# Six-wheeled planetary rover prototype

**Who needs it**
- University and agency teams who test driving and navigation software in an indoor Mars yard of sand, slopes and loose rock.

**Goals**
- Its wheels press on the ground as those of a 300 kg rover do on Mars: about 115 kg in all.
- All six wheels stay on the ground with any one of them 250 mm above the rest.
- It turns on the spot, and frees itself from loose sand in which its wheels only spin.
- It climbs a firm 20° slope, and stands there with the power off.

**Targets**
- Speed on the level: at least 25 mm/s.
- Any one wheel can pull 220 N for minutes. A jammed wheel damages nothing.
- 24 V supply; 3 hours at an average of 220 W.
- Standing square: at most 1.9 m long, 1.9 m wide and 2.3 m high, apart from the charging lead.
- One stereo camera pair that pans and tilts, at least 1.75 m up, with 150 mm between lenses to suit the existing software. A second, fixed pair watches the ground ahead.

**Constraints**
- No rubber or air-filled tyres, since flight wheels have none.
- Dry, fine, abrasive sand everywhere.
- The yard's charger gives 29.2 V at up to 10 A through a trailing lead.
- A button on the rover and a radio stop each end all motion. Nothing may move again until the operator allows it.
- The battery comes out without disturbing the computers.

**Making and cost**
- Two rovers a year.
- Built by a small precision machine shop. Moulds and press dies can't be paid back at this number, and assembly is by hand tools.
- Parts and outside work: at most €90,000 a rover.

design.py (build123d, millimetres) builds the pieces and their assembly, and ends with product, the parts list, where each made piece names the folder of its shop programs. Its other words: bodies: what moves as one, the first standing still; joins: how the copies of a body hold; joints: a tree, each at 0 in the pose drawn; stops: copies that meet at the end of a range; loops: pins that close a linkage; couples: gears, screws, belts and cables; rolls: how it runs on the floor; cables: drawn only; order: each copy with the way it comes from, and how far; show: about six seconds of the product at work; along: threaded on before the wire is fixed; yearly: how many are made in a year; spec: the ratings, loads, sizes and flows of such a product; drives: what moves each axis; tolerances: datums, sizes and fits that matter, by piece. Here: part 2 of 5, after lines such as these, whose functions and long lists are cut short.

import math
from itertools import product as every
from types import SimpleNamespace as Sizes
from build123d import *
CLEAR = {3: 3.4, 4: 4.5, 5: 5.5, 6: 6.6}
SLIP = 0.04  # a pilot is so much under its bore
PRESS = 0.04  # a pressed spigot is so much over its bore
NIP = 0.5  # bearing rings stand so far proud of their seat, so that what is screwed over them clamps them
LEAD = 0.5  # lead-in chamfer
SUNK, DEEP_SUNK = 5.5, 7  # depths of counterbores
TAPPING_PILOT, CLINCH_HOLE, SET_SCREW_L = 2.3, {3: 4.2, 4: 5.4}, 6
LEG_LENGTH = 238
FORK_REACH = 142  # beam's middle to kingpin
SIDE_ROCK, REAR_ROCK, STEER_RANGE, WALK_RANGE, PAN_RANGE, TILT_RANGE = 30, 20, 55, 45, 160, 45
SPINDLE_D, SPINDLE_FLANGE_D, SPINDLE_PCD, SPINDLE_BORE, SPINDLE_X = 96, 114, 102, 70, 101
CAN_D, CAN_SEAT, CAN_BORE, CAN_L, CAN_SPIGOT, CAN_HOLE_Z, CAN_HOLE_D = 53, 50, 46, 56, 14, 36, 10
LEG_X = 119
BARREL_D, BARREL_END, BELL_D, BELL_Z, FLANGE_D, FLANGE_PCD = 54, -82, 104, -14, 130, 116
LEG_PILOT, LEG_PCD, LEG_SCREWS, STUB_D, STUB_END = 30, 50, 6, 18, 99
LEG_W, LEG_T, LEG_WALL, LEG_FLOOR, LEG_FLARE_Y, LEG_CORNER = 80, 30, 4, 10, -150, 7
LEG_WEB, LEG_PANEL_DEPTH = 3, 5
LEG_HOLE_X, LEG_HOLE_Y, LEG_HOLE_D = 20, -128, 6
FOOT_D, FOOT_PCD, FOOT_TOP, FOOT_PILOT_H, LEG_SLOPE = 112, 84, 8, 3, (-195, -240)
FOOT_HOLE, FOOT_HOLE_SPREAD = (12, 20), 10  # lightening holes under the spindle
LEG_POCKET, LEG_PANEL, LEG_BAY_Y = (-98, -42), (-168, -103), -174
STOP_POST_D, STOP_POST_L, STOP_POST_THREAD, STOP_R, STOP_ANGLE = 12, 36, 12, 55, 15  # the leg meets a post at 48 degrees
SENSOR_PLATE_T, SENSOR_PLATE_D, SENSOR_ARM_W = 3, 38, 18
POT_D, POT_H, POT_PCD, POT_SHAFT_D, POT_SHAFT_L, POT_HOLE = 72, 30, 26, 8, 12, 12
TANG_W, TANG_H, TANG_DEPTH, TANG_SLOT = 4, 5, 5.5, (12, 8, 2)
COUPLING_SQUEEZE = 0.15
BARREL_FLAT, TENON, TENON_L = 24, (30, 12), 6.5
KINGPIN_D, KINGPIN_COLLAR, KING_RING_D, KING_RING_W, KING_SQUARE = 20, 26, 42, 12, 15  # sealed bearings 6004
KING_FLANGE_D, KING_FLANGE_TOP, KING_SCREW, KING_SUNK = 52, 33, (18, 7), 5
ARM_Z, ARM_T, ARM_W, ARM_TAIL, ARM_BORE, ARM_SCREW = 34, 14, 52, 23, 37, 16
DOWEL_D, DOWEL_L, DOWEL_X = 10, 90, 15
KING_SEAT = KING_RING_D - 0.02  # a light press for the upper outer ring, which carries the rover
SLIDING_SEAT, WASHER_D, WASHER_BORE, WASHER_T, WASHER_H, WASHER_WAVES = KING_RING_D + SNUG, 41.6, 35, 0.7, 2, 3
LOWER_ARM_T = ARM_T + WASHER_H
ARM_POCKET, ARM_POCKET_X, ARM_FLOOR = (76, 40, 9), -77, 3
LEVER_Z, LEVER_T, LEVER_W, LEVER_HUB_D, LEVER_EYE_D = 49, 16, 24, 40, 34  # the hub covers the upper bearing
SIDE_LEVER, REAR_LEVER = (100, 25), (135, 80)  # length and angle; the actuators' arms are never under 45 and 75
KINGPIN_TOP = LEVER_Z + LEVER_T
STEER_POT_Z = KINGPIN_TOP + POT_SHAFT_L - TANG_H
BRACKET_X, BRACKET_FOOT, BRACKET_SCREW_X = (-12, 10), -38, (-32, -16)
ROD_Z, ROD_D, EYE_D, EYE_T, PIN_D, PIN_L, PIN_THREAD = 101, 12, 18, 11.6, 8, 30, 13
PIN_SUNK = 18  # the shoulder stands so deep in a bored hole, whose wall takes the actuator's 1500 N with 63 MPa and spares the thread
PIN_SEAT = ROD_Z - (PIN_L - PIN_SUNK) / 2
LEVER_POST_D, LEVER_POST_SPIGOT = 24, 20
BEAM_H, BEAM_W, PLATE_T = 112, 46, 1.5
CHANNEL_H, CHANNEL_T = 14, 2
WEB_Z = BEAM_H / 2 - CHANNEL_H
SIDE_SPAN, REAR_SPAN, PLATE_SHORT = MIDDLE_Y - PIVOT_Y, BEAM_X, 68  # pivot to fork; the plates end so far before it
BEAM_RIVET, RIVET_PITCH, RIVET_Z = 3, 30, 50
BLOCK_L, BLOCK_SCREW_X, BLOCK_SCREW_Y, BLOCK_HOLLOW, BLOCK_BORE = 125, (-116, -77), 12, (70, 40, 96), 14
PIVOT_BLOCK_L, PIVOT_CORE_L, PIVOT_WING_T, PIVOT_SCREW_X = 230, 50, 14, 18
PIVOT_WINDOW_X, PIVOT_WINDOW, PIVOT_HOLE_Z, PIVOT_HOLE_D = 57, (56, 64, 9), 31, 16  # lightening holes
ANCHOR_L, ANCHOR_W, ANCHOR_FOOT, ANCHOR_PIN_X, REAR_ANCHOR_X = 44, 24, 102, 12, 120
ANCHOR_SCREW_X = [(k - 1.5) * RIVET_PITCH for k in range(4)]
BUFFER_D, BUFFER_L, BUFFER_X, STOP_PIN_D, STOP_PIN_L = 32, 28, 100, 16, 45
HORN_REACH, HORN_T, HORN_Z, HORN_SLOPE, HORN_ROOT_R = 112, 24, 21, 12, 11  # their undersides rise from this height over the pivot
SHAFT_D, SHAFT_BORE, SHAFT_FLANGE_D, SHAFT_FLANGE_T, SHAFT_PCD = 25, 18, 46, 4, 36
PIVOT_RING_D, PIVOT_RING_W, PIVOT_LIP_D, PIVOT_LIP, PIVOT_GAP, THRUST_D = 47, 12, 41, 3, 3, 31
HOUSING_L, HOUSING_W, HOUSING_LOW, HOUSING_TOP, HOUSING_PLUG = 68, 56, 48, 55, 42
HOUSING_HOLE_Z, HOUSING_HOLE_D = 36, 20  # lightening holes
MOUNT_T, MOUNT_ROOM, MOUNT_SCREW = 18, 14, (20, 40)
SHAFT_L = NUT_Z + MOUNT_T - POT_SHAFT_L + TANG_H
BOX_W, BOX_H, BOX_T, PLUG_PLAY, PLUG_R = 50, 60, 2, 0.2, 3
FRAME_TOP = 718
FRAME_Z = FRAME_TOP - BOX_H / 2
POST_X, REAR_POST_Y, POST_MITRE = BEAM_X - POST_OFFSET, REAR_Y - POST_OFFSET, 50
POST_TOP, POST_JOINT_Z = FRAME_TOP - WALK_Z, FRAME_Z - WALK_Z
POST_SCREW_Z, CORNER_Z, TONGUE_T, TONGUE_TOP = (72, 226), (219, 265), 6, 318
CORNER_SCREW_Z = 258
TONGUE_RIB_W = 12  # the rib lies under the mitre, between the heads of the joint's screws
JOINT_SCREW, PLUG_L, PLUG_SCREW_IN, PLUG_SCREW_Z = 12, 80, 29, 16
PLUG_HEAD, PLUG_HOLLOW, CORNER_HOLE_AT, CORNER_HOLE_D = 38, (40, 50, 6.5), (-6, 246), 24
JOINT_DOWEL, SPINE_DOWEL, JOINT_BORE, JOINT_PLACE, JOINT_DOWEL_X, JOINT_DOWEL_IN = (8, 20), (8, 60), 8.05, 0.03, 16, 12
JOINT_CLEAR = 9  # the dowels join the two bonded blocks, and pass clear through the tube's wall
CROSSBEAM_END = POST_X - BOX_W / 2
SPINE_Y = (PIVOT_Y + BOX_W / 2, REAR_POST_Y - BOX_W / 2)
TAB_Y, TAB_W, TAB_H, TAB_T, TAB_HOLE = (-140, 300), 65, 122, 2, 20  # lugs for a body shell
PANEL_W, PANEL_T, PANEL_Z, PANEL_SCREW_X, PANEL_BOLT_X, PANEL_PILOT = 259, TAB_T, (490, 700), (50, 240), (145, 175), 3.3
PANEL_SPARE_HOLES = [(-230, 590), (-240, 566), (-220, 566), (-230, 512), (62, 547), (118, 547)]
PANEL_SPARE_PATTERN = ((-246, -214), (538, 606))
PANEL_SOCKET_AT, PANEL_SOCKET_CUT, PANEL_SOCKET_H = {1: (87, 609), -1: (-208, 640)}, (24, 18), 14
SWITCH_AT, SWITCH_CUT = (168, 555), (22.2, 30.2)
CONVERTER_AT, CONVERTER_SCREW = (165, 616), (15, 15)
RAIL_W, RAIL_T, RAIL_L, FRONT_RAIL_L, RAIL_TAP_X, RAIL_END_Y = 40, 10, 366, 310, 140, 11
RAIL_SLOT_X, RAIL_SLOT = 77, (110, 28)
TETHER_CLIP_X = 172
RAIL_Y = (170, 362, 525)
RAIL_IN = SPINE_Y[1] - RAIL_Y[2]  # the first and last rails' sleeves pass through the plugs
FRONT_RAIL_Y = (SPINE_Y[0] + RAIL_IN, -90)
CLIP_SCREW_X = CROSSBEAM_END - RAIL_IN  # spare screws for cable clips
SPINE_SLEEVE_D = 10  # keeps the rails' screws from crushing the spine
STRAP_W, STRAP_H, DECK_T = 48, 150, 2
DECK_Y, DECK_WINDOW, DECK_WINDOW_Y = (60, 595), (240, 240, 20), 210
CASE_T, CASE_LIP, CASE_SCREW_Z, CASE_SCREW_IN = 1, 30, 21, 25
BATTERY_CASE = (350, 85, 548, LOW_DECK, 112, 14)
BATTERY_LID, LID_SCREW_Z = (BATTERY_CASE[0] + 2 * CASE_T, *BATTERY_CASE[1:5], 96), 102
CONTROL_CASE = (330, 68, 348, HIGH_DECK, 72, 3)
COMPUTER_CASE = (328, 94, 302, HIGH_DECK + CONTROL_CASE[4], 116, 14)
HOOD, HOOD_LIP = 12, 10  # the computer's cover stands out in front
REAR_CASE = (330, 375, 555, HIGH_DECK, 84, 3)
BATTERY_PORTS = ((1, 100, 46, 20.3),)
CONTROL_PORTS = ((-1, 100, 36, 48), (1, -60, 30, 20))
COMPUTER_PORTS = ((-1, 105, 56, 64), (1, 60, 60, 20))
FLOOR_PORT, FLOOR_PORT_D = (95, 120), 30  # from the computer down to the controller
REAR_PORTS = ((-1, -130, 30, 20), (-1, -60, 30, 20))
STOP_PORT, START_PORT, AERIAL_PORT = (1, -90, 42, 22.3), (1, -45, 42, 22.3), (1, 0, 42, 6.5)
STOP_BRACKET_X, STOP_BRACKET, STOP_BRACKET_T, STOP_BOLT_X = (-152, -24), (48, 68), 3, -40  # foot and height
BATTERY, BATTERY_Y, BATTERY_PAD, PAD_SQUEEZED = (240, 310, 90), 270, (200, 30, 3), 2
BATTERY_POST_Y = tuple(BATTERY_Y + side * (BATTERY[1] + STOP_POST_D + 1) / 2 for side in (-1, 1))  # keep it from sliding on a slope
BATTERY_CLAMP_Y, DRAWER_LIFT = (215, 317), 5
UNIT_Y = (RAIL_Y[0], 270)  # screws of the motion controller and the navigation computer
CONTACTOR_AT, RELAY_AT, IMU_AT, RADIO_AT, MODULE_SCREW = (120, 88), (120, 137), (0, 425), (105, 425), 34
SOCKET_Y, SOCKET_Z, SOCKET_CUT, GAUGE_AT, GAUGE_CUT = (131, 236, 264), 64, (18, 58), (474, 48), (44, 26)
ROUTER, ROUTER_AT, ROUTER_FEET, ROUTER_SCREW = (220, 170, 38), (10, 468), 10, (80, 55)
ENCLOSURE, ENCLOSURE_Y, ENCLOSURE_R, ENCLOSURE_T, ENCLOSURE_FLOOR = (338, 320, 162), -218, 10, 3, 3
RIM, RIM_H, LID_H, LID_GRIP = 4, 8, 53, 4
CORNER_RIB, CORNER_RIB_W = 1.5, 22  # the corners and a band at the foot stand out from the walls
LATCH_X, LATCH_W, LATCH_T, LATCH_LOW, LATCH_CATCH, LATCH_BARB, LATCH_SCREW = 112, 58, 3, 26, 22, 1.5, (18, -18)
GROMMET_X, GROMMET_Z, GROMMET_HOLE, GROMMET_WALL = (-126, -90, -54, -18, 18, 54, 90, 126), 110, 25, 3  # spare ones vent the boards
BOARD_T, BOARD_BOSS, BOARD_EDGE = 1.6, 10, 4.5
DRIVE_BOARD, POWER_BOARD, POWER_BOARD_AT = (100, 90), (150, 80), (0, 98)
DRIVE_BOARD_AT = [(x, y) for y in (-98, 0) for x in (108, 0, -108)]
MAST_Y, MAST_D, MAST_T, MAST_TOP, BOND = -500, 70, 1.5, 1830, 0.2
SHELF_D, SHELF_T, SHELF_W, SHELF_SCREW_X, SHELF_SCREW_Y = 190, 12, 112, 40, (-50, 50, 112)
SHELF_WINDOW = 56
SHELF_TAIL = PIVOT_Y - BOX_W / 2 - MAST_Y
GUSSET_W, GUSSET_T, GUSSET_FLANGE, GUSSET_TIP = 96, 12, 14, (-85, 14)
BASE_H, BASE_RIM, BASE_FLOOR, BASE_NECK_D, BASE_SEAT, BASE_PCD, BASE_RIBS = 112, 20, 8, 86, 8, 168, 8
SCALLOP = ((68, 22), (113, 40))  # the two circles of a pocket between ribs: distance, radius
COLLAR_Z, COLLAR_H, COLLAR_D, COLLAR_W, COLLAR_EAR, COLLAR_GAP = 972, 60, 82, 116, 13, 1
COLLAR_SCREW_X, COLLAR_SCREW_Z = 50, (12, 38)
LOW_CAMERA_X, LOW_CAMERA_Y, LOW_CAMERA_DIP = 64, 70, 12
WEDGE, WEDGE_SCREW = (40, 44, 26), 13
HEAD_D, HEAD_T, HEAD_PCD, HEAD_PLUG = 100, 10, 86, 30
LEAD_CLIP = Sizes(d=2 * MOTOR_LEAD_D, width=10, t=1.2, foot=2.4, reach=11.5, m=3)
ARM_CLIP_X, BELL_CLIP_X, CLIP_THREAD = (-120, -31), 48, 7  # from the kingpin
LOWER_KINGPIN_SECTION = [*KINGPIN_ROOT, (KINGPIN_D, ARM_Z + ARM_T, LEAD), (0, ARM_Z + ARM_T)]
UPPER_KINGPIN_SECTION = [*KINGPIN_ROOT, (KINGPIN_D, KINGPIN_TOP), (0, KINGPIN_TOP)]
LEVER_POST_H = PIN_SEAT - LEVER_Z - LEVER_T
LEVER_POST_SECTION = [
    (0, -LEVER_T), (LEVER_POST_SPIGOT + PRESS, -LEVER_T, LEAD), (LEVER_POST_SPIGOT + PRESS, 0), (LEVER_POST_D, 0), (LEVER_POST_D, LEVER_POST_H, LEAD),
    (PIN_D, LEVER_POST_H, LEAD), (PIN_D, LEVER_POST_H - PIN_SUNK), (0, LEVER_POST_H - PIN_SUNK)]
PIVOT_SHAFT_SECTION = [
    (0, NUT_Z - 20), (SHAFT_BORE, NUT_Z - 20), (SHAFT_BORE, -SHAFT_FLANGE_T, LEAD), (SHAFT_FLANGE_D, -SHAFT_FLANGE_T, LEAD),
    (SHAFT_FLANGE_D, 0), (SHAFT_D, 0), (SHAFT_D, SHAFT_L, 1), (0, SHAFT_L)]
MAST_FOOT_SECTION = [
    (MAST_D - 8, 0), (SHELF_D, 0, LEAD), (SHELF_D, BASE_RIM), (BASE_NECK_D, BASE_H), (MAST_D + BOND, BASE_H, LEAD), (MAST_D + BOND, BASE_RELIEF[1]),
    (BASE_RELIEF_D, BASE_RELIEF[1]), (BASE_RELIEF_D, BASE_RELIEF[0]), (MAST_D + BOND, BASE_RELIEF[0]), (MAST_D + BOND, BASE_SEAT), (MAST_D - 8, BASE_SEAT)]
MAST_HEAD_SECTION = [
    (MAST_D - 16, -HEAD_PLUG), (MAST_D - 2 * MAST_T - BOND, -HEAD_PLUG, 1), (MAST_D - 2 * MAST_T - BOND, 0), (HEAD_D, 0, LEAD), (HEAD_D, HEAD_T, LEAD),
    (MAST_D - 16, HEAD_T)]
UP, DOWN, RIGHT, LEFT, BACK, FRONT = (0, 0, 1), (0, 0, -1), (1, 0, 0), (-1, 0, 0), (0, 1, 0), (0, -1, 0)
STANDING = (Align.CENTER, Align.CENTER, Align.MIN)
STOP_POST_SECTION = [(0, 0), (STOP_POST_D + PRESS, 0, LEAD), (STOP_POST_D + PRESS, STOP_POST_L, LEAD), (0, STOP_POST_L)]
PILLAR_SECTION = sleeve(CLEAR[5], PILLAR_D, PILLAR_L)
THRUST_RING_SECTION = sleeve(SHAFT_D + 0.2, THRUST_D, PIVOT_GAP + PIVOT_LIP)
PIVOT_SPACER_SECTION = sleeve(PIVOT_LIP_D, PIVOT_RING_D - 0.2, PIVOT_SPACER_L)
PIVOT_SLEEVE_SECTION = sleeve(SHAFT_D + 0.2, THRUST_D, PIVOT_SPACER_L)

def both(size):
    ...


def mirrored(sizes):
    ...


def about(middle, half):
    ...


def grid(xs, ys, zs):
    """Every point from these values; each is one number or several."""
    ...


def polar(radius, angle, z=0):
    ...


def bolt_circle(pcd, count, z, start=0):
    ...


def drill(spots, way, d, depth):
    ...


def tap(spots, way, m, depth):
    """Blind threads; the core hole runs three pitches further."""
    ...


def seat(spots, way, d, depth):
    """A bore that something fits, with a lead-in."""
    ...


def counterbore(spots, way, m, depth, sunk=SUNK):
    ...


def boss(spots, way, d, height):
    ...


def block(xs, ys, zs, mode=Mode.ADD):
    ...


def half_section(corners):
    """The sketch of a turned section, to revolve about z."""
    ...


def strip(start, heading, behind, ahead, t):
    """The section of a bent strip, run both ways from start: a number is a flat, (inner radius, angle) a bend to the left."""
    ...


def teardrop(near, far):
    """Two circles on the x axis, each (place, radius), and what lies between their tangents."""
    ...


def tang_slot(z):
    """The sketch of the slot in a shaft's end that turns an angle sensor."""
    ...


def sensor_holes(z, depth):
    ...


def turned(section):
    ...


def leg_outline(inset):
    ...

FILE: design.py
def make_leg():
    """A ribbed channel whose walls run out toward the axle, where a boss cranks inward to the spindle."""
    axle, inside, crank = Vector(0, -LEG_LENGTH), LEG_W - 2 * LEG_WALL, LEG_X - SPINDLE_X
    with BuildPart() as leg:
        extrude(leg_outline(0), LEG_T)
        boss([axle], DOWN, FOOT_D, crank)
        boss([axle], DOWN, SPINDLE_BORE - SLIP, crank + FOOT_PILOT_H)
        chamfer(leg.edges().group_by(Axis.Z)[0], LEAD)
        with BuildSketch(Plane.XY.offset(FOOT_TOP)) as bay:
            add(leg_outline(LEG_WALL))
            with Locations((0, LEG_BAY_Y)):
                Rectangle(FOOT_D, LEG_LENGTH, align=(Align.CENTER, Align.MAX), mode=Mode.INTERSECT)
            fillet(bay.vertices().group_by(Axis.Y)[-1], LEG_CORNER)
        extrude(amount=LEG_T, mode=Mode.SUBTRACT)
        with BuildSketch(Plane.YZ):
            end = -LEG_LENGTH - FOOT_D
            Polygon((LEG_SLOPE[0], LEG_T), (end, LEG_T), (end, FOOT_TOP), (LEG_SLOPE[1], FOOT_TOP), align=None)
        extrude(amount=FOOT_D, both=True, mode=Mode.SUBTRACT)
        for (low, high), z, depth in ((LEG_POCKET, LEG_T, LEG_WEB - LEG_T), (LEG_PANEL, LEG_T, -LEG_PANEL_DEPTH),
                                      (LEG_PANEL, 0, LEG_T - LEG_PANEL_DEPTH - LEG_WEB)):
            with BuildSketch(Plane.XY.offset(z)):
                with Locations((0, (low + high) / 2)):
                    RectangleRounded(inside, high - low, LEG_CORNER)
            extrude(amount=depth, mode=Mode.SUBTRACT)
        drill(grid(both(LEG_HOLE_X), LEG_HOLE_Y, LEG_T), UP, LEG_HOLE_D, LEG_T)
        drill([(0, 0, LEG_T)], UP, inside, LEG_T - LEG_FLOOR)
        seat([(0, 0, 0)], DOWN, LEG_PILOT, LEG_FLOOR)
        drill(bolt_circle(LEG_PCD, LEG_SCREWS, LEG_FLOOR), UP, CLEAR[5], LEG_FLOOR)
        seat([axle + (0, 0, FOOT_TOP)], UP, CAN_SEAT, LEG_T)
        drill([axle - (0, 0, crank + FOOT_PILOT_H)], DOWN, SPINDLE_BORE - 2 * LEG_WALL, crank + FOOT_PILOT_H + FOOT_TOP - CAN_SPIGOT)
        counterbore([axle + p for p in bolt_circle(FOOT_PCD, LEG_SCREWS, FOOT_TOP)], UP, 5, LEG_T)
        drill([axle + p for a in about(180 / LEG_SCREWS, FOOT_HOLE_SPREAD) for p in bolt_circle(FOOT_PCD, LEG_SCREWS, -crank, a)], DOWN, *FOOT_HOLE)
    return leg.part


def make_stop_post():
    """Pressed into the walking drive's flange, where its thread draws it out; in the battery's tray it stands on a screw."""
    with BuildPart() as post:
        revolve(half_section(STOP_POST_SECTION), Axis.Z)
        tap([(0, 0, STOP_POST_L)], UP, 5, STOP_POST_THREAD)
    return post.part


def make_sensor_pillar():
    return turned(PILLAR_SECTION)


def make_sensor_arm():
    with BuildPart() as arm:
        extrude(teardrop((0, SENSOR_PLATE_D / 2), (FLANGE_PCD / 2, SENSOR_ARM_W / 2)), SENSOR_PLATE_T)
        sensor_holes(SENSOR_PLATE_T, SENSOR_PLATE_T)
        drill([(FLANGE_PCD / 2, 0, SENSOR_PLATE_T)], UP, CLEAR[5], SENSOR_PLATE_T)
    return arm.part


def make_sensor_coupling():
    """Rubber of 60 Shore A, drawn at its free size."""
    with BuildPart() as coupling:
        with BuildSketch(mode=Mode.PRIVATE) as tang:
            Circle(POT_SHAFT_D / 2 - COUPLING_SQUEEZE)
            Rectangle(POT_SHAFT_D, TANG_W - 2 * COUPLING_SQUEEZE, mode=Mode.INTERSECT)
        with BuildSketch():
            offset(RectangleRounded(*TANG_SLOT), COUPLING_SQUEEZE)
            add(tang.sketch, mode=Mode.SUBTRACT)
        extrude(amount=TANG_H)
    return coupling.part


# ---- Steering
def kingpin_screws(z):
    return grid(both(KING_SCREW[0]), both(KING_SCREW[1]), z)


def kingpin(section):
    """Its flange is screwed to the knuckle's flat, and a tenon keys it there."""
    with BuildPart() as pin:
        revolve(half_section(section), Axis.Z)
        with BuildSketch(Plane.XY.offset(BARREL_FLAT)):
            Circle(KING_FLANGE_D)
            SlotOverall(TENON[0] + PRESS, TENON[1] + PRESS, mode=Mode.SUBTRACT)
        extrude(amount=-TENON_L, mode=Mode.SUBTRACT)
        chamfer(pin.edges().group_by(Axis.Z)[0], LEAD)
        counterbore(kingpin_screws(KING_FLANGE_TOP), UP, 5, KING_FLANGE_TOP - BARREL_FLAT, KING_SUNK)
    return pin.part


def make_lower_kingpin():
    return kingpin(LOWER_KINGPIN_SECTION)


def make_upper_kingpin():
    """The lever drives it by a square."""
    with BuildPart() as pin:
        add(kingpin(UPPER_KINGPIN_SECTION))
        with BuildSketch(Plane.XY.offset(LEVER_Z)):
            Circle(KINGPIN_D)
            Rectangle(KING_SQUARE + PRESS, KING_SQUARE + PRESS, mode=Mode.SUBTRACT)
        extrude(amount=LEVER_T, mode=Mode.SUBTRACT)
        chamfer(pin.edges().group_by(Axis.Z)[-1], LEAD)
        extrude(tang_slot(KINGPIN_TOP), -TANG_DEPTH, mode=Mode.SUBTRACT)
    return pin.part


def fork_screws(z):
    return grid(about(-FORK_REACH, ARM_SCREW), both(ARM_SCREW), z)


def fork_arm(t, ring_seat, bore):
    """z runs from the face toward the knuckle to the outer face."""
    with BuildPart() as arm:
        block((-FORK_REACH - ARM_TAIL, 0), both(ARM_W / 2), (0, t))
        Cylinder(ARM_W / 2, t, align=STANDING)
        with BuildSketch():
            with Locations((ARM_POCKET_X, 0)):
                RectangleRounded(*ARM_POCKET)
        extrude(amount=t - ARM_FLOOR, mode=Mode.SUBTRACT)
        seat([(0, 0, 0)], DOWN, *ring_seat)
        drill([(0, 0, 0)], DOWN, bore, t)
        seat(grid(about(-FORK_REACH, DOWEL_X), 0, 0), DOWN, DOWEL_D, t)
    return arm.part


def make_upper_fork_arm():
    with BuildPart() as arm:
        add(fork_arm(ARM_T, (KING_SEAT, KING_RING_W), ARM_BORE))
        counterbore(fork_screws(ARM_T), UP, 6, ARM_T, DEEP_SUNK)
        for side in both(1):
            tap(grid(BRACKET_SCREW_X, side * ARM_W / 2, ARM_T / 2), (0, side, 0), 3, 6)
    return arm.part


def make_lower_fork_arm():
    with BuildPart() as arm:
        add(fork_arm(LOWER_ARM_T, (SLIDING_SEAT, KING_RING_W + WASHER_H), WASHER_BORE - 1))
        drill(fork_screws(LOWER_ARM_T), UP, 6, LOWER_ARM_T)
        tap(grid(ARM_CLIP_X, LEAD_CLIP.reach, LOWER_ARM_T), UP, 3, CLIP_THREAD)
    return arm.part


def make_end_block():
    """Plugs a beam's end. The fork arms lie in its notches, across the beam or along it, on one or the other pair of dowel holes."""
    half, (high, wide, deep) = ARM_W / 2, BLOCK_HOLLOW
    with BuildPart() as end:
        block((-BLOCK_L, ARM_TAIL), both((BEAM_W - PLUG_PLAY) / 2), both(WEB_Z))
        for side in both(1):
            block((-half - PLUG_PLAY, half), both(half), (side * ARM_Z, side * WEB_Z), Mode.SUBTRACT)
        with BuildSketch(Plane.YZ.offset(-BLOCK_L)):
            RectangleRounded(wide, high, 12)
        extrude(amount=deep, mode=Mode.SUBTRACT)
        drill(grid(BLOCK_SCREW_X, both(BLOCK_SCREW_Y), WEB_Z), UP, 5, 2 * WEB_Z)
        drill([(0, 0, ARM_Z)], UP, BLOCK_BORE, 2 * ARM_Z)
        drill(grid(both(ARM_SCREW), both(ARM_SCREW), ARM_Z), UP, CLEAR[6], 2 * ARM_Z)
        seat(bolt_circle(2 * DOWEL_X, 4, ARM_Z), UP, DOWEL_D, 2 * ARM_Z)
    return end.part


def lever_square(angle):
    with BuildSketch() as sketch:
        Rectangle(KING_SQUARE, KING_SQUARE, rotation=-angle)
    return sketch.sketch


def steering_lever(length, angle):
    with BuildPart() as lever:
        with BuildSketch() as outline:
            Rectangle(length, LEVER_W, align=(Align.MIN, Align.CENTER))
            Circle(LEVER_HUB_D / 2)
            with Locations((length, 0)):
                Circle(LEVER_EYE_D / 2)
            fillet([v for v in outline.vertices() if abs(abs(v.Y) - LEVER_W / 2) < 0.01], 10)
        extrude(amount=LEVER_T / 2, both=True)
        extrude(lever_square(angle), LEVER_T, both=True, mode=Mode.SUBTRACT)
        seat([(length, 0, LEVER_T / 2)], UP, LEVER_POST_SPIGOT, LEVER_T)
        drill([polar(LEVER_HUB_D / 2, 270 - angle)], polar(1, 270 - angle), 4, LEVER_HUB_D / 2)
        drill([(length + LEVER_EYE_D / 2, 0, 0)], RIGHT, 4, LEVER_EYE_D / 2)
    return lever.part


def make_side_steering_lever():
    return steering_lever(*SIDE_LEVER)


def make_rear_steering_lever():
    return steering_lever(*REAR_LEVER)


def make_lever_post():
    with BuildPart() as post:
        revolve(half_section(LEVER_POST_SECTION), Axis.Z)
        tap([(0, 0, LEVER_POST_H - PIN_SUNK)], UP, 6, PIN_THREAD)
    return post.part


def steering_sensor_bracket(side):
    """Rises from the edge of the upper fork arm and reaches over the lever; z = 0 is the sensor's seat."""
    t, drop = SENSOR_PLATE_T, STEER_POT_Z - ARM_Z
    root = side * (ARM_W / 2 - t)
    with BuildPart() as bracket:
        with BuildSketch():
            Circle(SENSOR_PLATE_D / 2)
            with Locations((sum(BRACKET_X) / 2, root / 2)):
                Rectangle(BRACKET_X[1] - BRACKET_X[0], abs(root))
        extrude(amount=-t)
        upright = strip((root, -t / 2), 90 - 90 * side, [], [(t, -90 * side), drop - 2 * t], t)
        extrude(Plane.YZ.offset(BRACKET_X[0]) * upright, BRACKET_X[1] - BRACKET_X[0], dir=RIGHT)
        block((BRACKET_FOOT, BRACKET_X[0]), (side * ARM_W / 2, side * (ARM_W / 2 + t)), (-drop, ARM_T - 1 - drop))
        sensor_holes(0, t)
        drill(grid(BRACKET_SCREW_X, side * (ARM_W / 2 + t), ARM_T / 2 - drop), (0, side, 0), CLEAR[3], t)
    return bracket.part


def make_left_sensor_bracket():
    return steering_sensor_bracket(1)


def make_right_sensor_bracket():
    return steering_sensor_bracket(-1)


def make_actuator_anchor():
    """Stands in the beam's upper channel; z from the pivot."""
    half = BEAM_W / 2 - CHANNEL_T - PLUG_PLAY / 2
    with BuildPart() as anchor:
        block(both(ANCHOR_FOOT / 2), both(half), (WEB_Z + CHANNEL_T, BEAM_H / 2))
        block(both(ANCHOR_L / 2), both(ANCHOR_W / 2), (BEAM_H / 2, PIN_SEAT))
        seat(grid(both(ANCHOR_PIN_X), 0, PIN_SEAT), UP, PIN_D, PIN_SUNK)
        tap(grid(both(ANCHOR_PIN_X), 0, PIN_SEAT - PIN_SUNK), UP, 6, PIN_THREAD)
        for side in both(1):
            tap(grid(ANCHOR_SCREW_X, side * half, RIVET_Z), (0, side, 0), 4, 10)
    return anchor.part


# ---- Bogies
def buffer_z(rock):
    """The height on the beam of a buffer that meets its horn at this angle."""
    cos, sin, _ = polar(1, rock - HORN_SLOPE)
    return round((polar(HORN_Z, HORN_SLOPE)[0] - BUFFER_D / 2 - BUFFER_X * sin) / cos, 1)


SIDE_BEAM = (SIDE_SPAN, (0,), buffer_z(SIDE_ROCK))  # span, anchors, height of the buffers
REAR_BEAM = (REAR_SPAN, both(REAR_ANCHOR_X), buffer_z(REAR_ROCK))


def seam(beam, upper):
    """Where the rivets of one seam are, and the anchors' screws that stand in for some of them."""
    span, anchors, _ = beam
    count = int((span - PLATE_SHORT + RIVET_PITCH / 2 - 2 * BEAM_RIVET) // RIVET_PITCH)
    screws = [a + x for a in anchors for x in ANCHOR_SCREW_X] if upper else []
    return [x for k in range(-count, count) if (x := (k + 0.5) * RIVET_PITCH) not in screws], screws


def web_screws(beam, upper, z):
    return grid(mirrored(beam[0] + x for x in BLOCK_SCREW_X), both(BLOCK_SCREW_Y), z) + ([] if upper else grid(both(PIVOT_SCREW_X), 0, z))


def beam_plate(beam, outer):
    with BuildPart() as plate:
        with BuildSketch():
            RectangleRounded(2 * (beam[0] - PLATE_SHORT), BEAM_H, 2)
        extrude(amount=PLATE_T)
        for side in both(1):
            drill(grid(seam(beam, side > 0)[0], side * RIVET_Z, PLATE_T), UP, BEAM_RIVET + 0.1, PLATE_T)
        drill(grid(seam(beam, True)[1], RIVET_Z, PLATE_T), UP, CLEAR[4], PLATE_T)
        drill([(0, 0, PLATE_T)], UP, SHAFT_D + 1, PLATE_T)
        if outer:
            drill(bolt_circle(SHAFT_PCD, 4, PLATE_T), UP, CLEAR[4], PLATE_T)
        else:
            drill(grid(both(BUFFER_X), beam[2], PLATE_T), UP, STOP_PIN_D + 1, PLATE_T)
    return plate.part


def make_side_outer_plate():
    return beam_plate(SIDE_BEAM, True)


def make_side_inner_plate():
    return beam_plate(SIDE_BEAM, False)


def make_rear_outer_plate():
    return beam_plate(REAR_BEAM, True)


def make_rear_inner_plate():
    return beam_plate(REAR_BEAM, False)


def beam_channel(beam, upper):
    """Its back lies on the blocks and its legs point out of the beam, so both ends of each rivet can be reached."""
    length, (rivets, screws) = both(beam[0] - PLATE_SHORT), seam(beam, upper)
    with BuildPart() as channel:
        block(length, both(BEAM_W / 2), (0, CHANNEL_H))
        block(length, both(BEAM_W / 2 - CHANNEL_T), (CHANNEL_T, CHANNEL_H), Mode.SUBTRACT)
        drill(grid(rivets, BEAM_W / 2, RIVET_Z - WEB_Z), BACK, BEAM_RIVET + 0.1, BEAM_W)
        if upper:
            drill(grid(screws, BEAM_W / 2, RIVET_Z - WEB_Z), BACK, CLEAR[4], BEAM_W)
        drill(web_screws(beam, upper, 0), DOWN, CLEAR[5], CHANNEL_T)
    return channel.part


def make_side_upper_channel():
    return beam_channel(SIDE_BEAM, True)


def make_side_lower_channel():
    return beam_channel(SIDE_BEAM, False)


def make_rear_upper_channel():
    return beam_channel(REAR_BEAM, True)


def make_rear_lower_channel():
    return beam_channel(REAR_BEAM, False)


def stop_pin_holes(y):
    return grid(both(BUFFER_X), y, (SIDE_BEAM[2], -REAR_BEAM[2]))


def make_pivot_block():
    """Holds the pivot shaft in the beam. Upright it has a side bogie's buffer holes, upside down the rear bogie's."""
    with BuildPart() as middle:
        Box(PIVOT_CORE_L, BEAM_W, 2 * WEB_Z)
        block(both(PIVOT_BLOCK_L / 2), (BEAM_W / 2 - PIVOT_WING_T, BEAM_W / 2), both(WEB_Z))
        seat([(0, -BEAM_W / 2, 0)], FRONT, SHAFT_D + SLIP, BEAM_W)
        tap([(x, -BEAM_W / 2, z) for x, z, _ in bolt_circle(SHAFT_PCD, 4, 0)], FRONT, 4, 12)
        drill(stop_pin_holes(BEAM_W / 2), BACK, STOP_PIN_D + SLIP, PIVOT_WING_T)
        drill(grid(0, BEAM_W / 2, both(PIVOT_HOLE_Z)), BACK, PIVOT_HOLE_D, BEAM_W)
        with BuildSketch(Plane.XZ):
            with GridLocations(2 * PIVOT_WINDOW_X, 0, 2, 1):
                RectangleRounded(*PIVOT_WINDOW)
        extrude(amount=-BEAM_W, mode=Mode.SUBTRACT)
        for side in both(1):
            tap(grid(both(PIVOT_SCREW_X), 0, side * WEB_Z), (0, 0, side), 5, 12)
    return middle.part


def make_pivot_shaft():
    with BuildPart() as shaft:
        revolve(half_section(PIVOT_SHAFT_SECTION), Axis.Z)
        drill(bolt_circle(SHAFT_PCD, 4, 0), UP, CLEAR[4], SHAFT_FLANGE_T)
        extrude(tang_slot(SHAFT_L), -TANG_DEPTH, mode=Mode.SUBTRACT)
    return shaft.part


def make_thrust_ring():
    return turned(THRUST_RING_SECTION)


def make_pivot_spacer():
    return turned(PIVOT_SPACER_SECTION)


def make_pivot_sleeve():
    """As long as the spacer, so that the nut clamps the inner rings and loads no ball."""
    return turned(PIVOT_SLEEVE_SECTION)


# ---- Frame. A post and its pieces: z up from the pivot, x toward the beam
PLUG_HALF = BOX_W / 2 - BOX_T - PLUG_PLAY / 2
PLUG_H = BOX_H - 2 * BOX_T - PLUG_PLAY


def post_screws(y, z):
    return grid(both(JOINT_SCREW), y, z)


def make_pivot_housing():
    back, front = NIP - BOX_W / 2, HOUSING_L - BOX_W / 2
    with BuildPart() as housing:
        block((back, front), both(HOUSING_W / 2), (-HOUSING_LOW, HOUSING_TOP))
        with BuildSketch(Plane.YZ.offset(front)) as horns:
            side, slope = HOUSING_W / 2, math.tan(math.radians(HORN_SLOPE))
            root = (side, HORN_Z + side * slope)
            Polygon((0, 0), (side, 0), root, (HORN_REACH, HORN_Z + HORN_REACH * slope), (HORN_REACH, HOUSING_TOP), (0, HOUSING_TOP), align=None)
            fillet(horns.vertices().sort_by_distance(root)[0], HORN_ROOT_R)
            fillet(horns.vertices().group_by(Axis.X)[-1], PLUG_R)
            mirror(about=Plane.YZ)
        extrude(amount=-HORN_T)
        with BuildSketch(Plane.XY.offset(HOUSING_TOP)):
            RectangleRounded(2 * PLUG_HALF, 2 * PLUG_HALF, PLUG_R)
        extrude(amount=HOUSING_PLUG)
        chamfer(housing.edges().group_by(Axis.Z)[-1], LEAD)
        drill([(0, 0, HOUSING_TOP + HOUSING_PLUG)], UP, HOUSING_HOLE_D, HOUSING_PLUG)
        seat([(back, 0, 0)], LEFT, PIVOT_RING_D, front - back - PIVOT_LIP)
        drill([(back, 0, 0)], LEFT, PIVOT_LIP_D, HOUSING_L)
        drill(grid(back, 0, both(HOUSING_HOLE_Z)), LEFT, HOUSING_HOLE_D, HOUSING_L - 8)
        tap(grid(back, both(MOUNT_SCREW[0]), both(MOUNT_SCREW[1])), LEFT, 5, 13.5)
        for side in both(1):
            tap(post_screws(side * PLUG_HALF, POST_SCREW_Z[0]), (0, side, 0), 5, 11.5)
    return housing.part


def make_pivot_cover():
    """Clamps the bearings' outer rings, hides the nut and carries the angle sensor."""
    with BuildPart() as cover:
        with BuildSketch():
            RectangleRounded(HOUSING_W, 2 * HOUSING_LOW, 4)
        extrude(amount=MOUNT_T)
        drill([(0, 0, 0)], DOWN, PIVOT_LIP_D, MOUNT_ROOM)
        sensor_holes(MOUNT_T, MOUNT_T)
        drill(grid(both(MOUNT_SCREW[0]), both(MOUNT_SCREW[1]), MOUNT_T), UP, CLEAR[5], MOUNT_T)
    return cover.part


def make_post():
    """The mitre leaves the top open for the key."""
    half, inner = BOX_W / 2, BOX_W / 2 - BOX_T
    with BuildPart() as post:
        block(both(half), both(half), (HOUSING_TOP, POST_TOP))
        block(both(inner), both(inner), (HOUSING_TOP, POST_TOP), Mode.SUBTRACT)
        split(bisect_by=Plane((-half, 0, POST_TOP), z_dir=Vector(UP).rotate(Axis.Y, POST_MITRE)), keep=Keep.BOTTOM)
        drill(post_screws(half, POST_SCREW_Z), BACK, CLEAR[5], BOX_W)
        drill(grid(-half, both(JOINT_SCREW), about(POST_JOINT_Z, JOINT_SCREW)), LEFT, CLEAR[6], BOX_T)
        drill(grid(-half, both(JOINT_DOWEL_X), POST_JOINT_Z), LEFT, JOINT_CLEAR, BOX_T)
        drill(grid(half, both(JOINT_SCREW), CORNER_SCREW_Z), RIGHT, CLEAR[5], BOX_T)
    return post.part


def make_corner_block():
    """Stiffens the post's head; its tongue backs the wall under the joint's screws, and a rib takes the post's bending past the mitre."""
    wall, outer = BOX_T - BOX_W / 2, PLUG_HALF - PLUG_PLAY
    with BuildPart() as corner:
        with BuildSketch(Plane.XZ) as side_view:
            Polygon((wall, CORNER_Z[0]), (outer, CORNER_Z[0]), (outer, CORNER_Z[1]), (wall + TONGUE_T, CORNER_Z[1]),
                    (wall + TONGUE_T, TONGUE_TOP), (wall, TONGUE_TOP), align=None)
            fillet(side_view.vertices().sort_by_distance((wall + TONGUE_T, CORNER_Z[1]))[0], 12)
        extrude(amount=PLUG_HALF, both=True)
        with BuildSketch(Plane.XZ):
            Polygon((wall + TONGUE_T, CORNER_Z[1]), (outer, CORNER_Z[1]), (wall + TONGUE_T, TONGUE_TOP), align=None)
        extrude(amount=TONGUE_RIB_W / 2, both=True)
        drill(grid(wall, both(JOINT_SCREW), about(POST_JOINT_Z, JOINT_SCREW)), LEFT, CLEAR[6], TONGUE_T)
        drill(grid(wall, both(JOINT_DOWEL_X), POST_JOINT_Z), LEFT, JOINT_BORE, TONGUE_T)
        drill([(CORNER_HOLE_AT[0], PLUG_HALF, CORNER_HOLE_AT[1])], BACK, CORNER_HOLE_D, BOX_W)
        tap(grid(outer, both(JOINT_SCREW), CORNER_SCREW_Z), RIGHT, 5, 11.5)
        for side in both(1):
            tap(post_screws(side * PLUG_HALF, POST_SCREW_Z[1]), (0, side, 0), 5, 11.5)
    return corner.part

def make_tube_plug():
    with BuildPart() as plug:
        with BuildSketch():
            RectangleRounded(2 * PLUG_HALF, PLUG_H, PLUG_R)
        extrude(amount=-PLUG_L)
        chamfer(plug.edges().group_by(Axis.Z)[0], LEAD)
        with BuildSketch(Plane.XY.offset(-PLUG_HEAD)):
            RectangleRounded(*PLUG_HOLLOW)
        extrude(amount=-PLUG_L, mode=Mode.SUBTRACT)
        drill([(0, 0, 0)], UP, 20, PLUG_HEAD)
        drill(grid(both(JOINT_SCREW), PLUG_H / 2, -RAIL_IN), BACK, SPINE_SLEEVE_D + 1, PLUG_H)
        tap(grid(both(JOINT_SCREW), both(JOINT_SCREW), 0), UP, 6, 19)
        seat(grid(both(JOINT_DOWEL_X), 0, 0), UP, JOINT_BORE, JOINT_DOWEL_IN + 1)
        for side in both(1):
            tap(grid(side * PLUG_HALF, both(PLUG_SCREW_Z), -PLUG_SCREW_IN), (side, 0, 0), 5, 11.5)
    return plug.part


def make_crossbeam_filler():
    """Keeps the spine's screws from crushing the crossbeam. It is slid in dry, and bonded with a wicking epoxy through the dowels' holes."""
    with BuildPart() as filler:
        with BuildSketch():
            RectangleRounded(2 * PLUG_HALF, PLUG_H, PLUG_R)
        extrude(amount=PLUG_HALF, both=True)
        drill(grid(both(JOINT_SCREW), both(JOINT_SCREW), PLUG_HALF), UP, CLEAR[6], BOX_W)
        seat(grid(both(JOINT_DOWEL_X), 0, PLUG_HALF), UP, JOINT_BORE, BOX_W)
        drill([(0, 0, PLUG_HALF)], UP, 20, BOX_W)
    return filler.part


def make_crossbeam():
    half = BOX_W / 2
    with BuildPart() as beam:
        Box(2 * CROSSBEAM_END, BOX_W, BOX_H)
        Box(2 * CROSSBEAM_END, BOX_W - 2 * BOX_T, BOX_H - 2 * BOX_T, mode=Mode.SUBTRACT)
        drill(grid(both(CROSSBEAM_END - PLUG_SCREW_IN), half, both(PLUG_SCREW_Z)), BACK, CLEAR[5], BOX_W)
        drill(grid(both(JOINT_SCREW), half, both(JOINT_SCREW)), BACK, CLEAR[6], BOX_W)
        drill(grid(both(JOINT_DOWEL_X), half, 0), BACK, JOINT_CLEAR, BOX_W)
        drill(grid(mirrored(PANEL_SCREW_X), half, 0), BACK, PANEL_PILOT, BOX_T)
        drill(grid(mirrored(PANEL_BOLT_X), half, 0), BACK, CLEAR[4], BOX_W)
        drill(grid(both(CLIP_SCREW_X), both(JOINT_SCREW), BOX_H / 2), UP, PANEL_PILOT, BOX_T)
    return beam.part


SPINE_PLUG_Y = (SPINE_Y[0] + PLUG_SCREW_IN, SPINE_Y[1] - PLUG_SCREW_IN)
TAB_SCREW_Y = [y for tab in TAB_Y for y in about(tab, TAB_HOLE)]


def make_spine():
    half = BOX_W / 2
    with BuildPart() as spine:
        block(both(half), SPINE_Y, both(BOX_H / 2))
        block(both(half - BOX_T), SPINE_Y, both(BOX_H / 2 - BOX_T), Mode.SUBTRACT)
        drill(grid(half, SPINE_PLUG_Y, both(PLUG_SCREW_Z)), RIGHT, CLEAR[5], BOX_W)
        drill(grid(half, TAB_SCREW_Y, 0), RIGHT, PANEL_PILOT, BOX_W)
        drill(grid(both(JOINT_SCREW), FRONT_RAIL_Y + RAIL_Y, BOX_H / 2), UP, CLEAR[5], BOX_H)
        drill(grid(both(JOINT_SCREW), FRONT_RAIL_Y + RAIL_Y, BOX_H / 2), UP, SPINE_SLEEVE_D + 0.2, BOX_T)
    return spine.part


def make_spine_sleeve():
    with BuildPart() as tube:
        Cylinder(SPINE_SLEEVE_D / 2, BOX_H - BOX_T, align=STANDING)
        Hole(SPINE_SLEEVE_D / 2 - BOX_T)
    return tube.part


def make_body_lug():
    with BuildPart() as lug:
        with BuildSketch():
            with Locations((0, TAB_HOLE)):
                RectangleRounded(TAB_W, TAB_H, 3, align=(Align.CENTER, Align.MAX))
        extrude(amount=TAB_T)
        drill(grid(both(TAB_HOLE), 0, TAB_T), UP, CLEAR[4], TAB_T)
        drill(grid(both(TAB_HOLE), (-68, -90), TAB_T), UP, CLEAR[6], TAB_T)
    return lug.part


def make_switch_plate():
    """Hangs from the crossbeam's back, notched for the spine; y is the height above the ground."""
    with BuildPart() as plate:
        with BuildSketch() as outline:
            with Locations((0, PANEL_Z[1])):
                Rectangle(2 * PANEL_W, PANEL_Z[1] - PANEL_Z[0], align=(Align.CENTER, Align.MAX))
            with Locations((0, FRAME_Z)):
                Rectangle(BOX_W + 10, BOX_H + 4, mode=Mode.SUBTRACT)
            fillet(outline.vertices(), 3)
            with Locations(*grid(both(SWITCH_AT[0]), SWITCH_AT[1], 0)):
                Rectangle(*SWITCH_CUT, mode=Mode.SUBTRACT)
            with Locations(*PANEL_SOCKET_AT.values()):
                Rectangle(*PANEL_SOCKET_CUT, mode=Mode.SUBTRACT)
        extrude(amount=PANEL_T)
        drill(grid(mirrored(PANEL_SCREW_X + PANEL_BOLT_X), FRAME_Z, 0) + PANEL_SPARE_HOLES, DOWN, CLEAR[4], PANEL_T)
        converters = grid(mirrored(about(CONVERTER_AT[0], CONVERTER_SCREW[0])), about(CONVERTER_AT[1], CONVERTER_SCREW[1]), 0)
        drill(converters + grid(*PANEL_SPARE_PATTERN, 0), DOWN, CLEAR[3], PANEL_T)
    return plate.part


# ---- Decks and cases
def rail(length, on_spine, strapped):
    with BuildPart() as bar:
        with BuildSketch():
            Rectangle(length, RAIL_W)
            with GridLocations(2 * RAIL_SLOT_X, 0, 2, 1):
                SlotOverall(*RAIL_SLOT, mode=Mode.SUBTRACT)
        extrude(amount=RAIL_T)
        drill(grid(both(RAIL_TAP_X), 0, RAIL_T), UP, CLEAR[4] if on_spine and strapped else 4, RAIL_T)
        if on_spine:
            counterbore(grid(both(JOINT_SCREW), 0, RAIL_T), UP, 5, RAIL_T, DEEP_SUNK)
        for side in both(1) if strapped else ():
            tap(grid(side * length / 2, both(RAIL_END_Y), RAIL_T / 2), (side, 0, 0), 4, 11)
    return bar.part


def make_front_rail():
    return rail(FRONT_RAIL_L, True, False)


def make_lower_rail():
    """The battery's case is screwed to it from below, and so draws out to the rear with the upper deck in place."""
    with BuildPart() as bar:
        add(rail(RAIL_L, True, True))
        drill(grid(both(TETHER_CLIP_X), 0, RAIL_T), UP, 5, RAIL_T)
    return bar.part


def make_upper_rail():
    return rail(RAIL_L, False, True)


def make_deck_upright():
    with BuildPart() as upright:
        with BuildSketch():
            RectangleRounded(STRAP_W, STRAP_H, 2)
        extrude(amount=DECK_T)
        drill(grid(both(RAIL_END_Y), both((STRAP_H - RAIL_T) / 2), DECK_T), UP, CLEAR[4], DECK_T)
    return upright.part


def module_screws(at, z):
    return grid(about(at[0], MODULE_SCREW), at[1], z)


def make_upper_deck():
    with BuildPart() as deck:
        with BuildSketch():
            with Locations((0, sum(DECK_Y) / 2)):
                RectangleRounded(RAIL_L + 2 * DECK_T, DECK_Y[1] - DECK_Y[0], 5)
            with Locations((0, DECK_WINDOW_Y)):
                RectangleRounded(*DECK_WINDOW, mode=Mode.SUBTRACT)
        extrude(amount=DECK_T)
        drill(grid(both(RAIL_TAP_X), (*RAIL_Y, UNIT_Y[1]), DECK_T) + module_screws(IMU_AT, DECK_T) + module_screws(RADIO_AT, DECK_T), UP, CLEAR[4], DECK_T)
        drill([(STOP_BOLT_X, RAIL_Y[2], DECK_T)], UP, CLEAR[4], DECK_T)
    return deck.part


def enclosure_screws(z):
    return grid(both(RAIL_TAP_X), [y - ENCLOSURE_Y for y in FRONT_RAIL_Y], z)


def make_front_deck():
    with BuildPart() as deck:
        with BuildSketch():
            RectangleRounded(ENCLOSURE[0] + 2 * RIM, ENCLOSURE[1] + 2 * RIM, ENCLOSURE_R + RIM)
            RectangleRounded(*DECK_WINDOW, mode=Mode.SUBTRACT)
        extrude(amount=DECK_T)
        drill(enclosure_screws(DECK_T), UP, CLEAR[4], DECK_T)
    return deck.part


def cover_screws(case, x, z=CASE_SCREW_Z):
    return grid(x, (case[1] + CASE_SCREW_IN, case[2] - 2.5 * CASE_SCREW_IN), z)


def case_tray(case, ports, floor_holes):
    """Floor, front and rear walls, and a lip at each side for the cover's screws; z = 0 is the underside."""
    width, front, rear, _, height, _ = case
    t = CASE_T
    half, first, last = width / 2 - 3 * t, front + 2 * t, rear - 2 * t
    wall, lip = height - 3 * t - 0.5, CASE_LIP - 2 * t
    with BuildPart() as tray:
        extrude(Plane.YZ * strip((first, t / 2), 0, [(t, -90), wall], [last - first, (t, 90), wall], t), half, both=True)
        extrude(Plane.XZ.offset(-first) * strip((-half, t / 2), 0, [(t, -90), lip], [2 * half, (t, 90), lip], t), last - first, dir=BACK)
        drill(floor_holes, DOWN, CLEAR[4], t)
        drill(cover_screws(case, width / 2), RIGHT, CLINCH_HOLE[3], width)
        for side, x, z, d in ports:
            drill([(x, rear if side > 0 else front, z)], (0, side, 0), d, t)
    return tray.part


def case_cover(case, screw_z=CASE_SCREW_Z, hood=0):
    width, front, rear, _, height, skirt = case
    t = CASE_T
    half, side = width / 2 - 2 * t, height - skirt - 2 * t
    with BuildPart() as cover:
        section = strip((-half, height - t / 2), 0, [(t, 90), side], [2 * half, (t, -90), side], t)
        extrude(Plane.XZ.offset(hood - front) * section, rear - front + hood, dir=BACK)
        drill(cover_screws(case, width / 2, screw_z), RIGHT, CLEAR[3], width)
    return cover.part


def make_battery_tray():
    with BuildPart() as tray:
        add(case_tray(BATTERY_CASE, BATTERY_PORTS, grid(both(RAIL_TAP_X), BATTERY_CLAMP_Y, 0)))
        drill(grid(both(RAIL_TAP_X), RAIL_Y, CASE_T), UP, CLINCH_HOLE[4], CASE_T)
        drill(grid(0, BATTERY_POST_Y, CASE_T), UP, CLEAR[5], CASE_T)
    return tray.part


def make_battery_side():
    """x is the rover's y, and y the height in the case."""
    _, front, rear, _, height, low = BATTERY_CASE
    with BuildPart() as side:
        block((front, rear), (low, height - 2.5 * CASE_T), (0, CASE_T))
        for z, hole in ((CASE_SCREW_Z, CLEAR[3]), (LID_SCREW_Z, CLINCH_HOLE[3])):
            drill([spot[1:] for spot in cover_screws(BATTERY_CASE, 0, z)], DOWN, hole, CASE_T)
    return side.part


def make_socket_panel():
    """Stays on the tray with its sockets and their leads when the cover comes off."""
    with BuildPart() as panel:
        add(make_battery_side())
        with BuildSketch():
            with Locations(*[(y, SOCKET_Z) for y in SOCKET_Y]):
                Rectangle(*SOCKET_CUT)
            with Locations(GAUGE_AT):
                Rectangle(*GAUGE_CUT)
        extrude(amount=CASE_T, mode=Mode.SUBTRACT)
    return panel.part


def make_battery_cover():
    return case_cover(BATTERY_LID, LID_SCREW_Z)


def make_battery_clamp():
    """A hat section over the battery, bolted down to the tray."""
    t, half, high = CASE_T, BATTERY[0] / 2, BATTERY[2] + PAD_SQUEEZED
    left, right = ([(t, 90 * s), high - 3 * t, (t, -90 * s), RAIL_TAP_X - half + 7] for s in (1, -1))
    with BuildPart() as clamp:
        extrude(Plane.XZ * strip((t - half, high + t / 2), 0, left, [2 * (half - t), *right], t), RAIL_W / 2, both=True)
        drill(grid(both(RAIL_TAP_X), 0, t), UP, CLEAR[4], t)
    return clamp.part


def make_controller_tray():
    return case_tray(CONTROL_CASE, CONTROL_PORTS, grid(both(RAIL_TAP_X), UNIT_Y, 0))


def make_controller_cover():
    with BuildPart() as cover:
        add(case_cover(CONTROL_CASE))
        drill(grid(both(RAIL_TAP_X), UNIT_Y, CONTROL_CASE[4]), UP, CLEAR[4], CASE_T)
        drill([(*FLOOR_PORT, CONTROL_CASE[4])], UP, FLOOR_PORT_D + 4, CASE_T)
    return cover.part


def make_computer_tray():
    with BuildPart() as tray:
        add(case_tray(COMPUTER_CASE, COMPUTER_PORTS, grid(both(RAIL_TAP_X), UNIT_Y, 0)))
        drill([FLOOR_PORT], DOWN, FLOOR_PORT_D, CASE_T)
    return tray.part


def make_computer_cover():
    width, front, _, _, height, _ = COMPUTER_CASE
    t = CASE_T
    with BuildPart() as cover:
        add(case_cover(COMPUTER_CASE, hood=HOOD - 2 * t))
        extrude(Plane.YZ * strip((front - HOOD + 2 * t, height - t / 2), 0, [(t, 90), HOOD_LIP - 2 * t], [t], t), width / 2 - 2 * t, both=True)
    return cover.part


def make_rear_tray():
    bolts = grid((*both(RAIL_TAP_X), STOP_BOLT_X), RAIL_Y[2], 0) + module_screws(IMU_AT, 0) + module_screws(RADIO_AT, 0)
    return case_tray(REAR_CASE, (*REAR_PORTS, STOP_PORT, START_PORT, AERIAL_PORT), bolts)


def make_stop_bracket():
    """Backs the thin wall under the stop button, and takes a blow on it down to the rail."""
    t, wall, (left, right) = STOP_BRACKET_T, REAR_CASE[2] - CASE_T, STOP_BRACKET_X
    foot, high = (size - 2 * t for size in STOP_BRACKET)
    with BuildPart() as bracket:
        extrude(Plane.YZ.offset(left) * strip((wall - 2 * t, CASE_T + t / 2), 0, [foot], [(t, 90), high], t), right - left, dir=RIGHT)
        drill(grid((-RAIL_TAP_X, STOP_BOLT_X), RAIL_Y[2], CASE_T), DOWN, CLEAR[4], t)
        for _, x, z, d in (STOP_PORT, START_PORT):
            drill([(x, wall, z)], BACK, d, t)
    return bracket.part


def router_screws(z):
    return grid(about(ROUTER_AT[0], ROUTER_SCREW[0]), about(ROUTER_AT[1], ROUTER_SCREW[1]), z)


def make_rear_cover():
    with BuildPart() as cover:
        add(case_cover(REAR_CASE))
        drill(router_screws(REAR_CASE[4]), UP, CLEAR[3], CASE_T)
    return cover.part


def board_screws(size, at=(0, 0), z=0):
    return grid(about(at[0], size[0] / 2 - BOARD_EDGE), about(at[1], size[1] / 2 - BOARD_EDGE), z)


def all_board_screws(z):
    return [p for at in DRIVE_BOARD_AT for p in board_screws(DRIVE_BOARD, at, z)] + board_screws(POWER_BOARD, POWER_BOARD_AT, z)


def enclosure_outline(grown, z):
    with BuildSketch(Plane.XY.offset(z)) as sketch:
        RectangleRounded(ENCLOSURE[0] + 2 * grown, ENCLOSURE[1] + 2 * grown, ENCLOSURE_R + grown)
    return sketch.sketch


def latch_pads(zs):
    for x, side in every(both(LATCH_X), both(1)):
        block(about(x, LATCH_W / 2), (side * (ENCLOSURE[1] / 2 - 1), side * (ENCLOSURE[1] / 2 + RIM)), zs)


def make_enclosure():
    width, length, height = ENCLOSURE
    with BuildPart() as box:
        extrude(enclosure_outline(CORNER_RIB, 0), height)
        fillet(box.edges().group_by(Axis.Z)[0], 4)
        for side in both(1):
            block((side * width / 2, side * width), both(length / 2 - CORNER_RIB_W), (RIM_H, height), Mode.SUBTRACT)
            block(both(width / 2 - CORNER_RIB_W), (side * length / 2, side * length), (RIM_H, height), Mode.SUBTRACT)
        extrude(enclosure_outline(RIM, height), -RIM_H)
        latch_pads((height - LATCH_LOW, height))
        extrude(enclosure_outline(-ENCLOSURE_T, ENCLOSURE_FLOOR), height, mode=Mode.SUBTRACT)
        boss(all_board_screws(ENCLOSURE_FLOOR), UP, 7, BOARD_BOSS)
        drill(all_board_screws(ENCLOSURE_FLOOR + BOARD_BOSS), UP, TAPPING_PILOT, BOARD_BOSS)
        for at in (CONTACTOR_AT, RELAY_AT):
            boss(module_screws(at, ENCLOSURE_FLOOR), UP, 12, BOARD_BOSS)
            drill(module_screws(at, ENCLOSURE_FLOOR + BOARD_BOSS), UP, PANEL_PILOT, BOARD_BOSS)
        drill(enclosure_screws(0), DOWN, CLEAR[4], ENCLOSURE_FLOOR)
        drill(grid(GROMMET_X, length / 2, GROMMET_Z), BACK, GROMMET_HOLE, ENCLOSURE_T)
        for x, side in every(both(LATCH_X), both(1)):
            drill(grid(about(x, LATCH_SCREW[0]), side * (length / 2 + RIM), height + LATCH_SCREW[1]), (0, side, 0), TAPPING_PILOT, RIM + ENCLOSURE_T)
    return box.part


def make_enclosure_lid():
    """A lip inside the enclosure's wall locates it; the latches catch its four pads. Fingers lift its rim while the thumbs hold two latches back."""
    with BuildPart() as lid:
        extrude(enclosure_outline(0, 0), LID_H)
        fillet(lid.edges().group_by(Axis.Z)[-1], 4)
        with BuildSketch():
            RectangleRounded(ENCLOSURE[0] + 2 * (RIM + LID_GRIP), ENCLOSURE[1] + 2 * RIM, ENCLOSURE_R + RIM)
        extrude(amount=RIM_H / 2)
        extrude(enclosure_outline(-ENCLOSURE_T - 0.5, 0), -RIM_H / 2)
        latch_pads((0, LATCH_CATCH))
        extrude(enclosure_outline(-ENCLOSURE_T, RIM_H / 2), LID_H - ENCLOSURE_T - RIM_H / 2, mode=Mode.SUBTRACT)
        extrude(enclosure_outline(-2 * ENCLOSURE_T, -RIM_H), 2 * RIM_H, mode=Mode.SUBTRACT)
    return lid.part


def make_lid_latch():
    """Springs over the lid's pad; y points away from the wall and z = 0 is the rim."""
    t, top = LATCH_T, LATCH_CATCH + 10
    with BuildPart() as latch:
        with BuildSketch(Plane.YZ):
            Polygon((0, -LATCH_LOW), (t, -LATCH_LOW), (t, -3), (3 * t, -1), (3 * t, 3), (t, 5), (t, top - 6), (3 * t, top - 3), (3 * t, top), (1, top),
                    (-LATCH_BARB, LATCH_CATCH + 2), (-LATCH_BARB, LATCH_CATCH), (0, LATCH_CATCH), align=None)
        extrude(amount=LATCH_W / 2, both=True)
        drill(grid(both(LATCH_SCREW[0]), t, LATCH_SCREW[1]), BACK, CLEAR[3], t)
    return latch.part


def bare_board(size):
    with BuildPart() as board:
        Box(*size, BOARD_T, align=STANDING)
        drill(board_screws(size), DOWN, 3.2, BOARD_T)
    return board.part


def make_drive_board():
    return bare_board(DRIVE_BOARD)


def make_power_board():
    return bare_board(POWER_BOARD)


# ---- Mast: x and y from its axis
def shelf_screws(z):
    return grid(0, SHELF_SCREW_Y, z) + grid(both(SHELF_SCREW_X), SHELF_TAIL - GUSSET_FLANGE / 2, z)


def make_shelf_gusset():
    """z from the crossbeam's middle."""
    top, root = BOX_H / 2 - SHELF_T, SHELF_TAIL - GUSSET_FLANGE
    with BuildPart() as gusset:
        block(both(GUSSET_W / 2), (root, SHELF_TAIL), (-BOX_H / 2, top))
        block(both(GUSSET_T / 2), (GUSSET_TIP[0], root), (-BOX_H / 2, top))
        with BuildSketch(Plane.YZ):
            Polygon((GUSSET_TIP[0], top - GUSSET_TIP[1]), (GUSSET_TIP[0], -BOX_H / 2), (root, -BOX_H / 2), align=None)
        extrude(amount=GUSSET_T, both=True, mode=Mode.SUBTRACT)
        drill(grid(both(JOINT_SCREW), SHELF_TAIL, both(JOINT_SCREW)), BACK, CLEAR[6], GUSSET_FLANGE)
        tap(shelf_screws(top), UP, 5, 11)
    return gusset.part


def foot_screws(z):
    return bolt_circle(BASE_PCD, BASE_RIBS, z, 180 / BASE_RIBS)


def make_mast_shelf():
    with BuildPart() as shelf:
        with BuildSketch() as outline:
            Circle(SHELF_D / 2)
            Rectangle(SHELF_W, SHELF_TAIL - 0.5, align=(Align.CENTER, Align.MIN))
            fillet([v for v in outline.vertices() if 1 < v.Y < SHELF_D / 2], 20)
            with GridLocations(SHELF_WINDOW + 2 * GUSSET_T, 0, 2, 1):
                Circle(SHELF_WINDOW / 2, mode=Mode.SUBTRACT)
        extrude(amount=SHELF_T)
        drill(foot_screws(SHELF_T), UP, 6, SHELF_T)
        counterbore(shelf_screws(SHELF_T), UP, 5, SHELF_T)
    return shelf.part


def make_mast_foot():
    """A turned cone; pockets leave eight ribs."""
    with BuildPart() as foot:
        revolve(half_section(MAST_FOOT_SECTION), Axis.Z)
        pocket = teardrop(*SCALLOP)
        with BuildSketch(Plane.XY.offset(BASE_FLOOR)):
            for k in range(BASE_RIBS):
                add(pocket, rotation=(k + 0.5) * 360 / BASE_RIBS)
        extrude(amount=BASE_H, mode=Mode.SUBTRACT)
        drill(foot_screws(BASE_FLOOR), UP, CLEAR[6], BASE_FLOOR)
    return foot.part


MAST_L = MAST_TOP - FRAME_TOP - BASE_SEAT


def make_mast():
    with BuildPart() as mast:
        Cylinder(MAST_D / 2, MAST_L, align=STANDING)
        Cylinder(MAST_D / 2 - MAST_T, MAST_L, align=STANDING, mode=Mode.SUBTRACT)
    return mast.part


def make_mast_head():
    with BuildPart() as head:
        revolve(half_section(MAST_HEAD_SECTION), Axis.Z)
        drill(bolt_circle(HEAD_PCD, 4, HEAD_T, 45), UP, 5, HEAD_T)
    return head.part


def collar_half():
    with BuildPart() as half:
        with BuildSketch() as outline:
            Circle(COLLAR_D / 2)
            Rectangle(COLLAR_W, 2 * COLLAR_EAR)
            fillet([v for v in outline.vertices() if abs(v.X) < COLLAR_D / 2], 8.5)
            Circle(MAST_D / 2, mode=Mode.SUBTRACT)
            with Locations((0, COLLAR_GAP)):
                Rectangle(COLLAR_W, COLLAR_D, align=(Align.CENTER, Align.MIN), mode=Mode.INTERSECT)
        extrude(amount=COLLAR_H)
    return half.part


def make_front_collar():
    with BuildPart() as collar:
        add(collar_half())
        drill(grid(both(COLLAR_SCREW_X), COLLAR_EAR, COLLAR_SCREW_Z), BACK, CLEAR[5], COLLAR_EAR)
    return collar.part


def perch_screws(z):
    return grid(both(COLLAR_SCREW_X), (COLLAR_EAR + COLLAR_GAP) / 2, z)


def make_rear_collar():
    with BuildPart() as collar:
        add(collar_half())
        drill(grid(both(COLLAR_SCREW_X), COLLAR_EAR, COLLAR_SCREW_Z), BACK, 5, COLLAR_EAR)
        tap(perch_screws(COLLAR_H), UP, 4, 12)
    return collar.part


def wedge_screws(z):
    return grid([x for middle in both(LOW_CAMERA_X) for x in about(middle, WEDGE_SCREW)], LOW_CAMERA_Y, z)
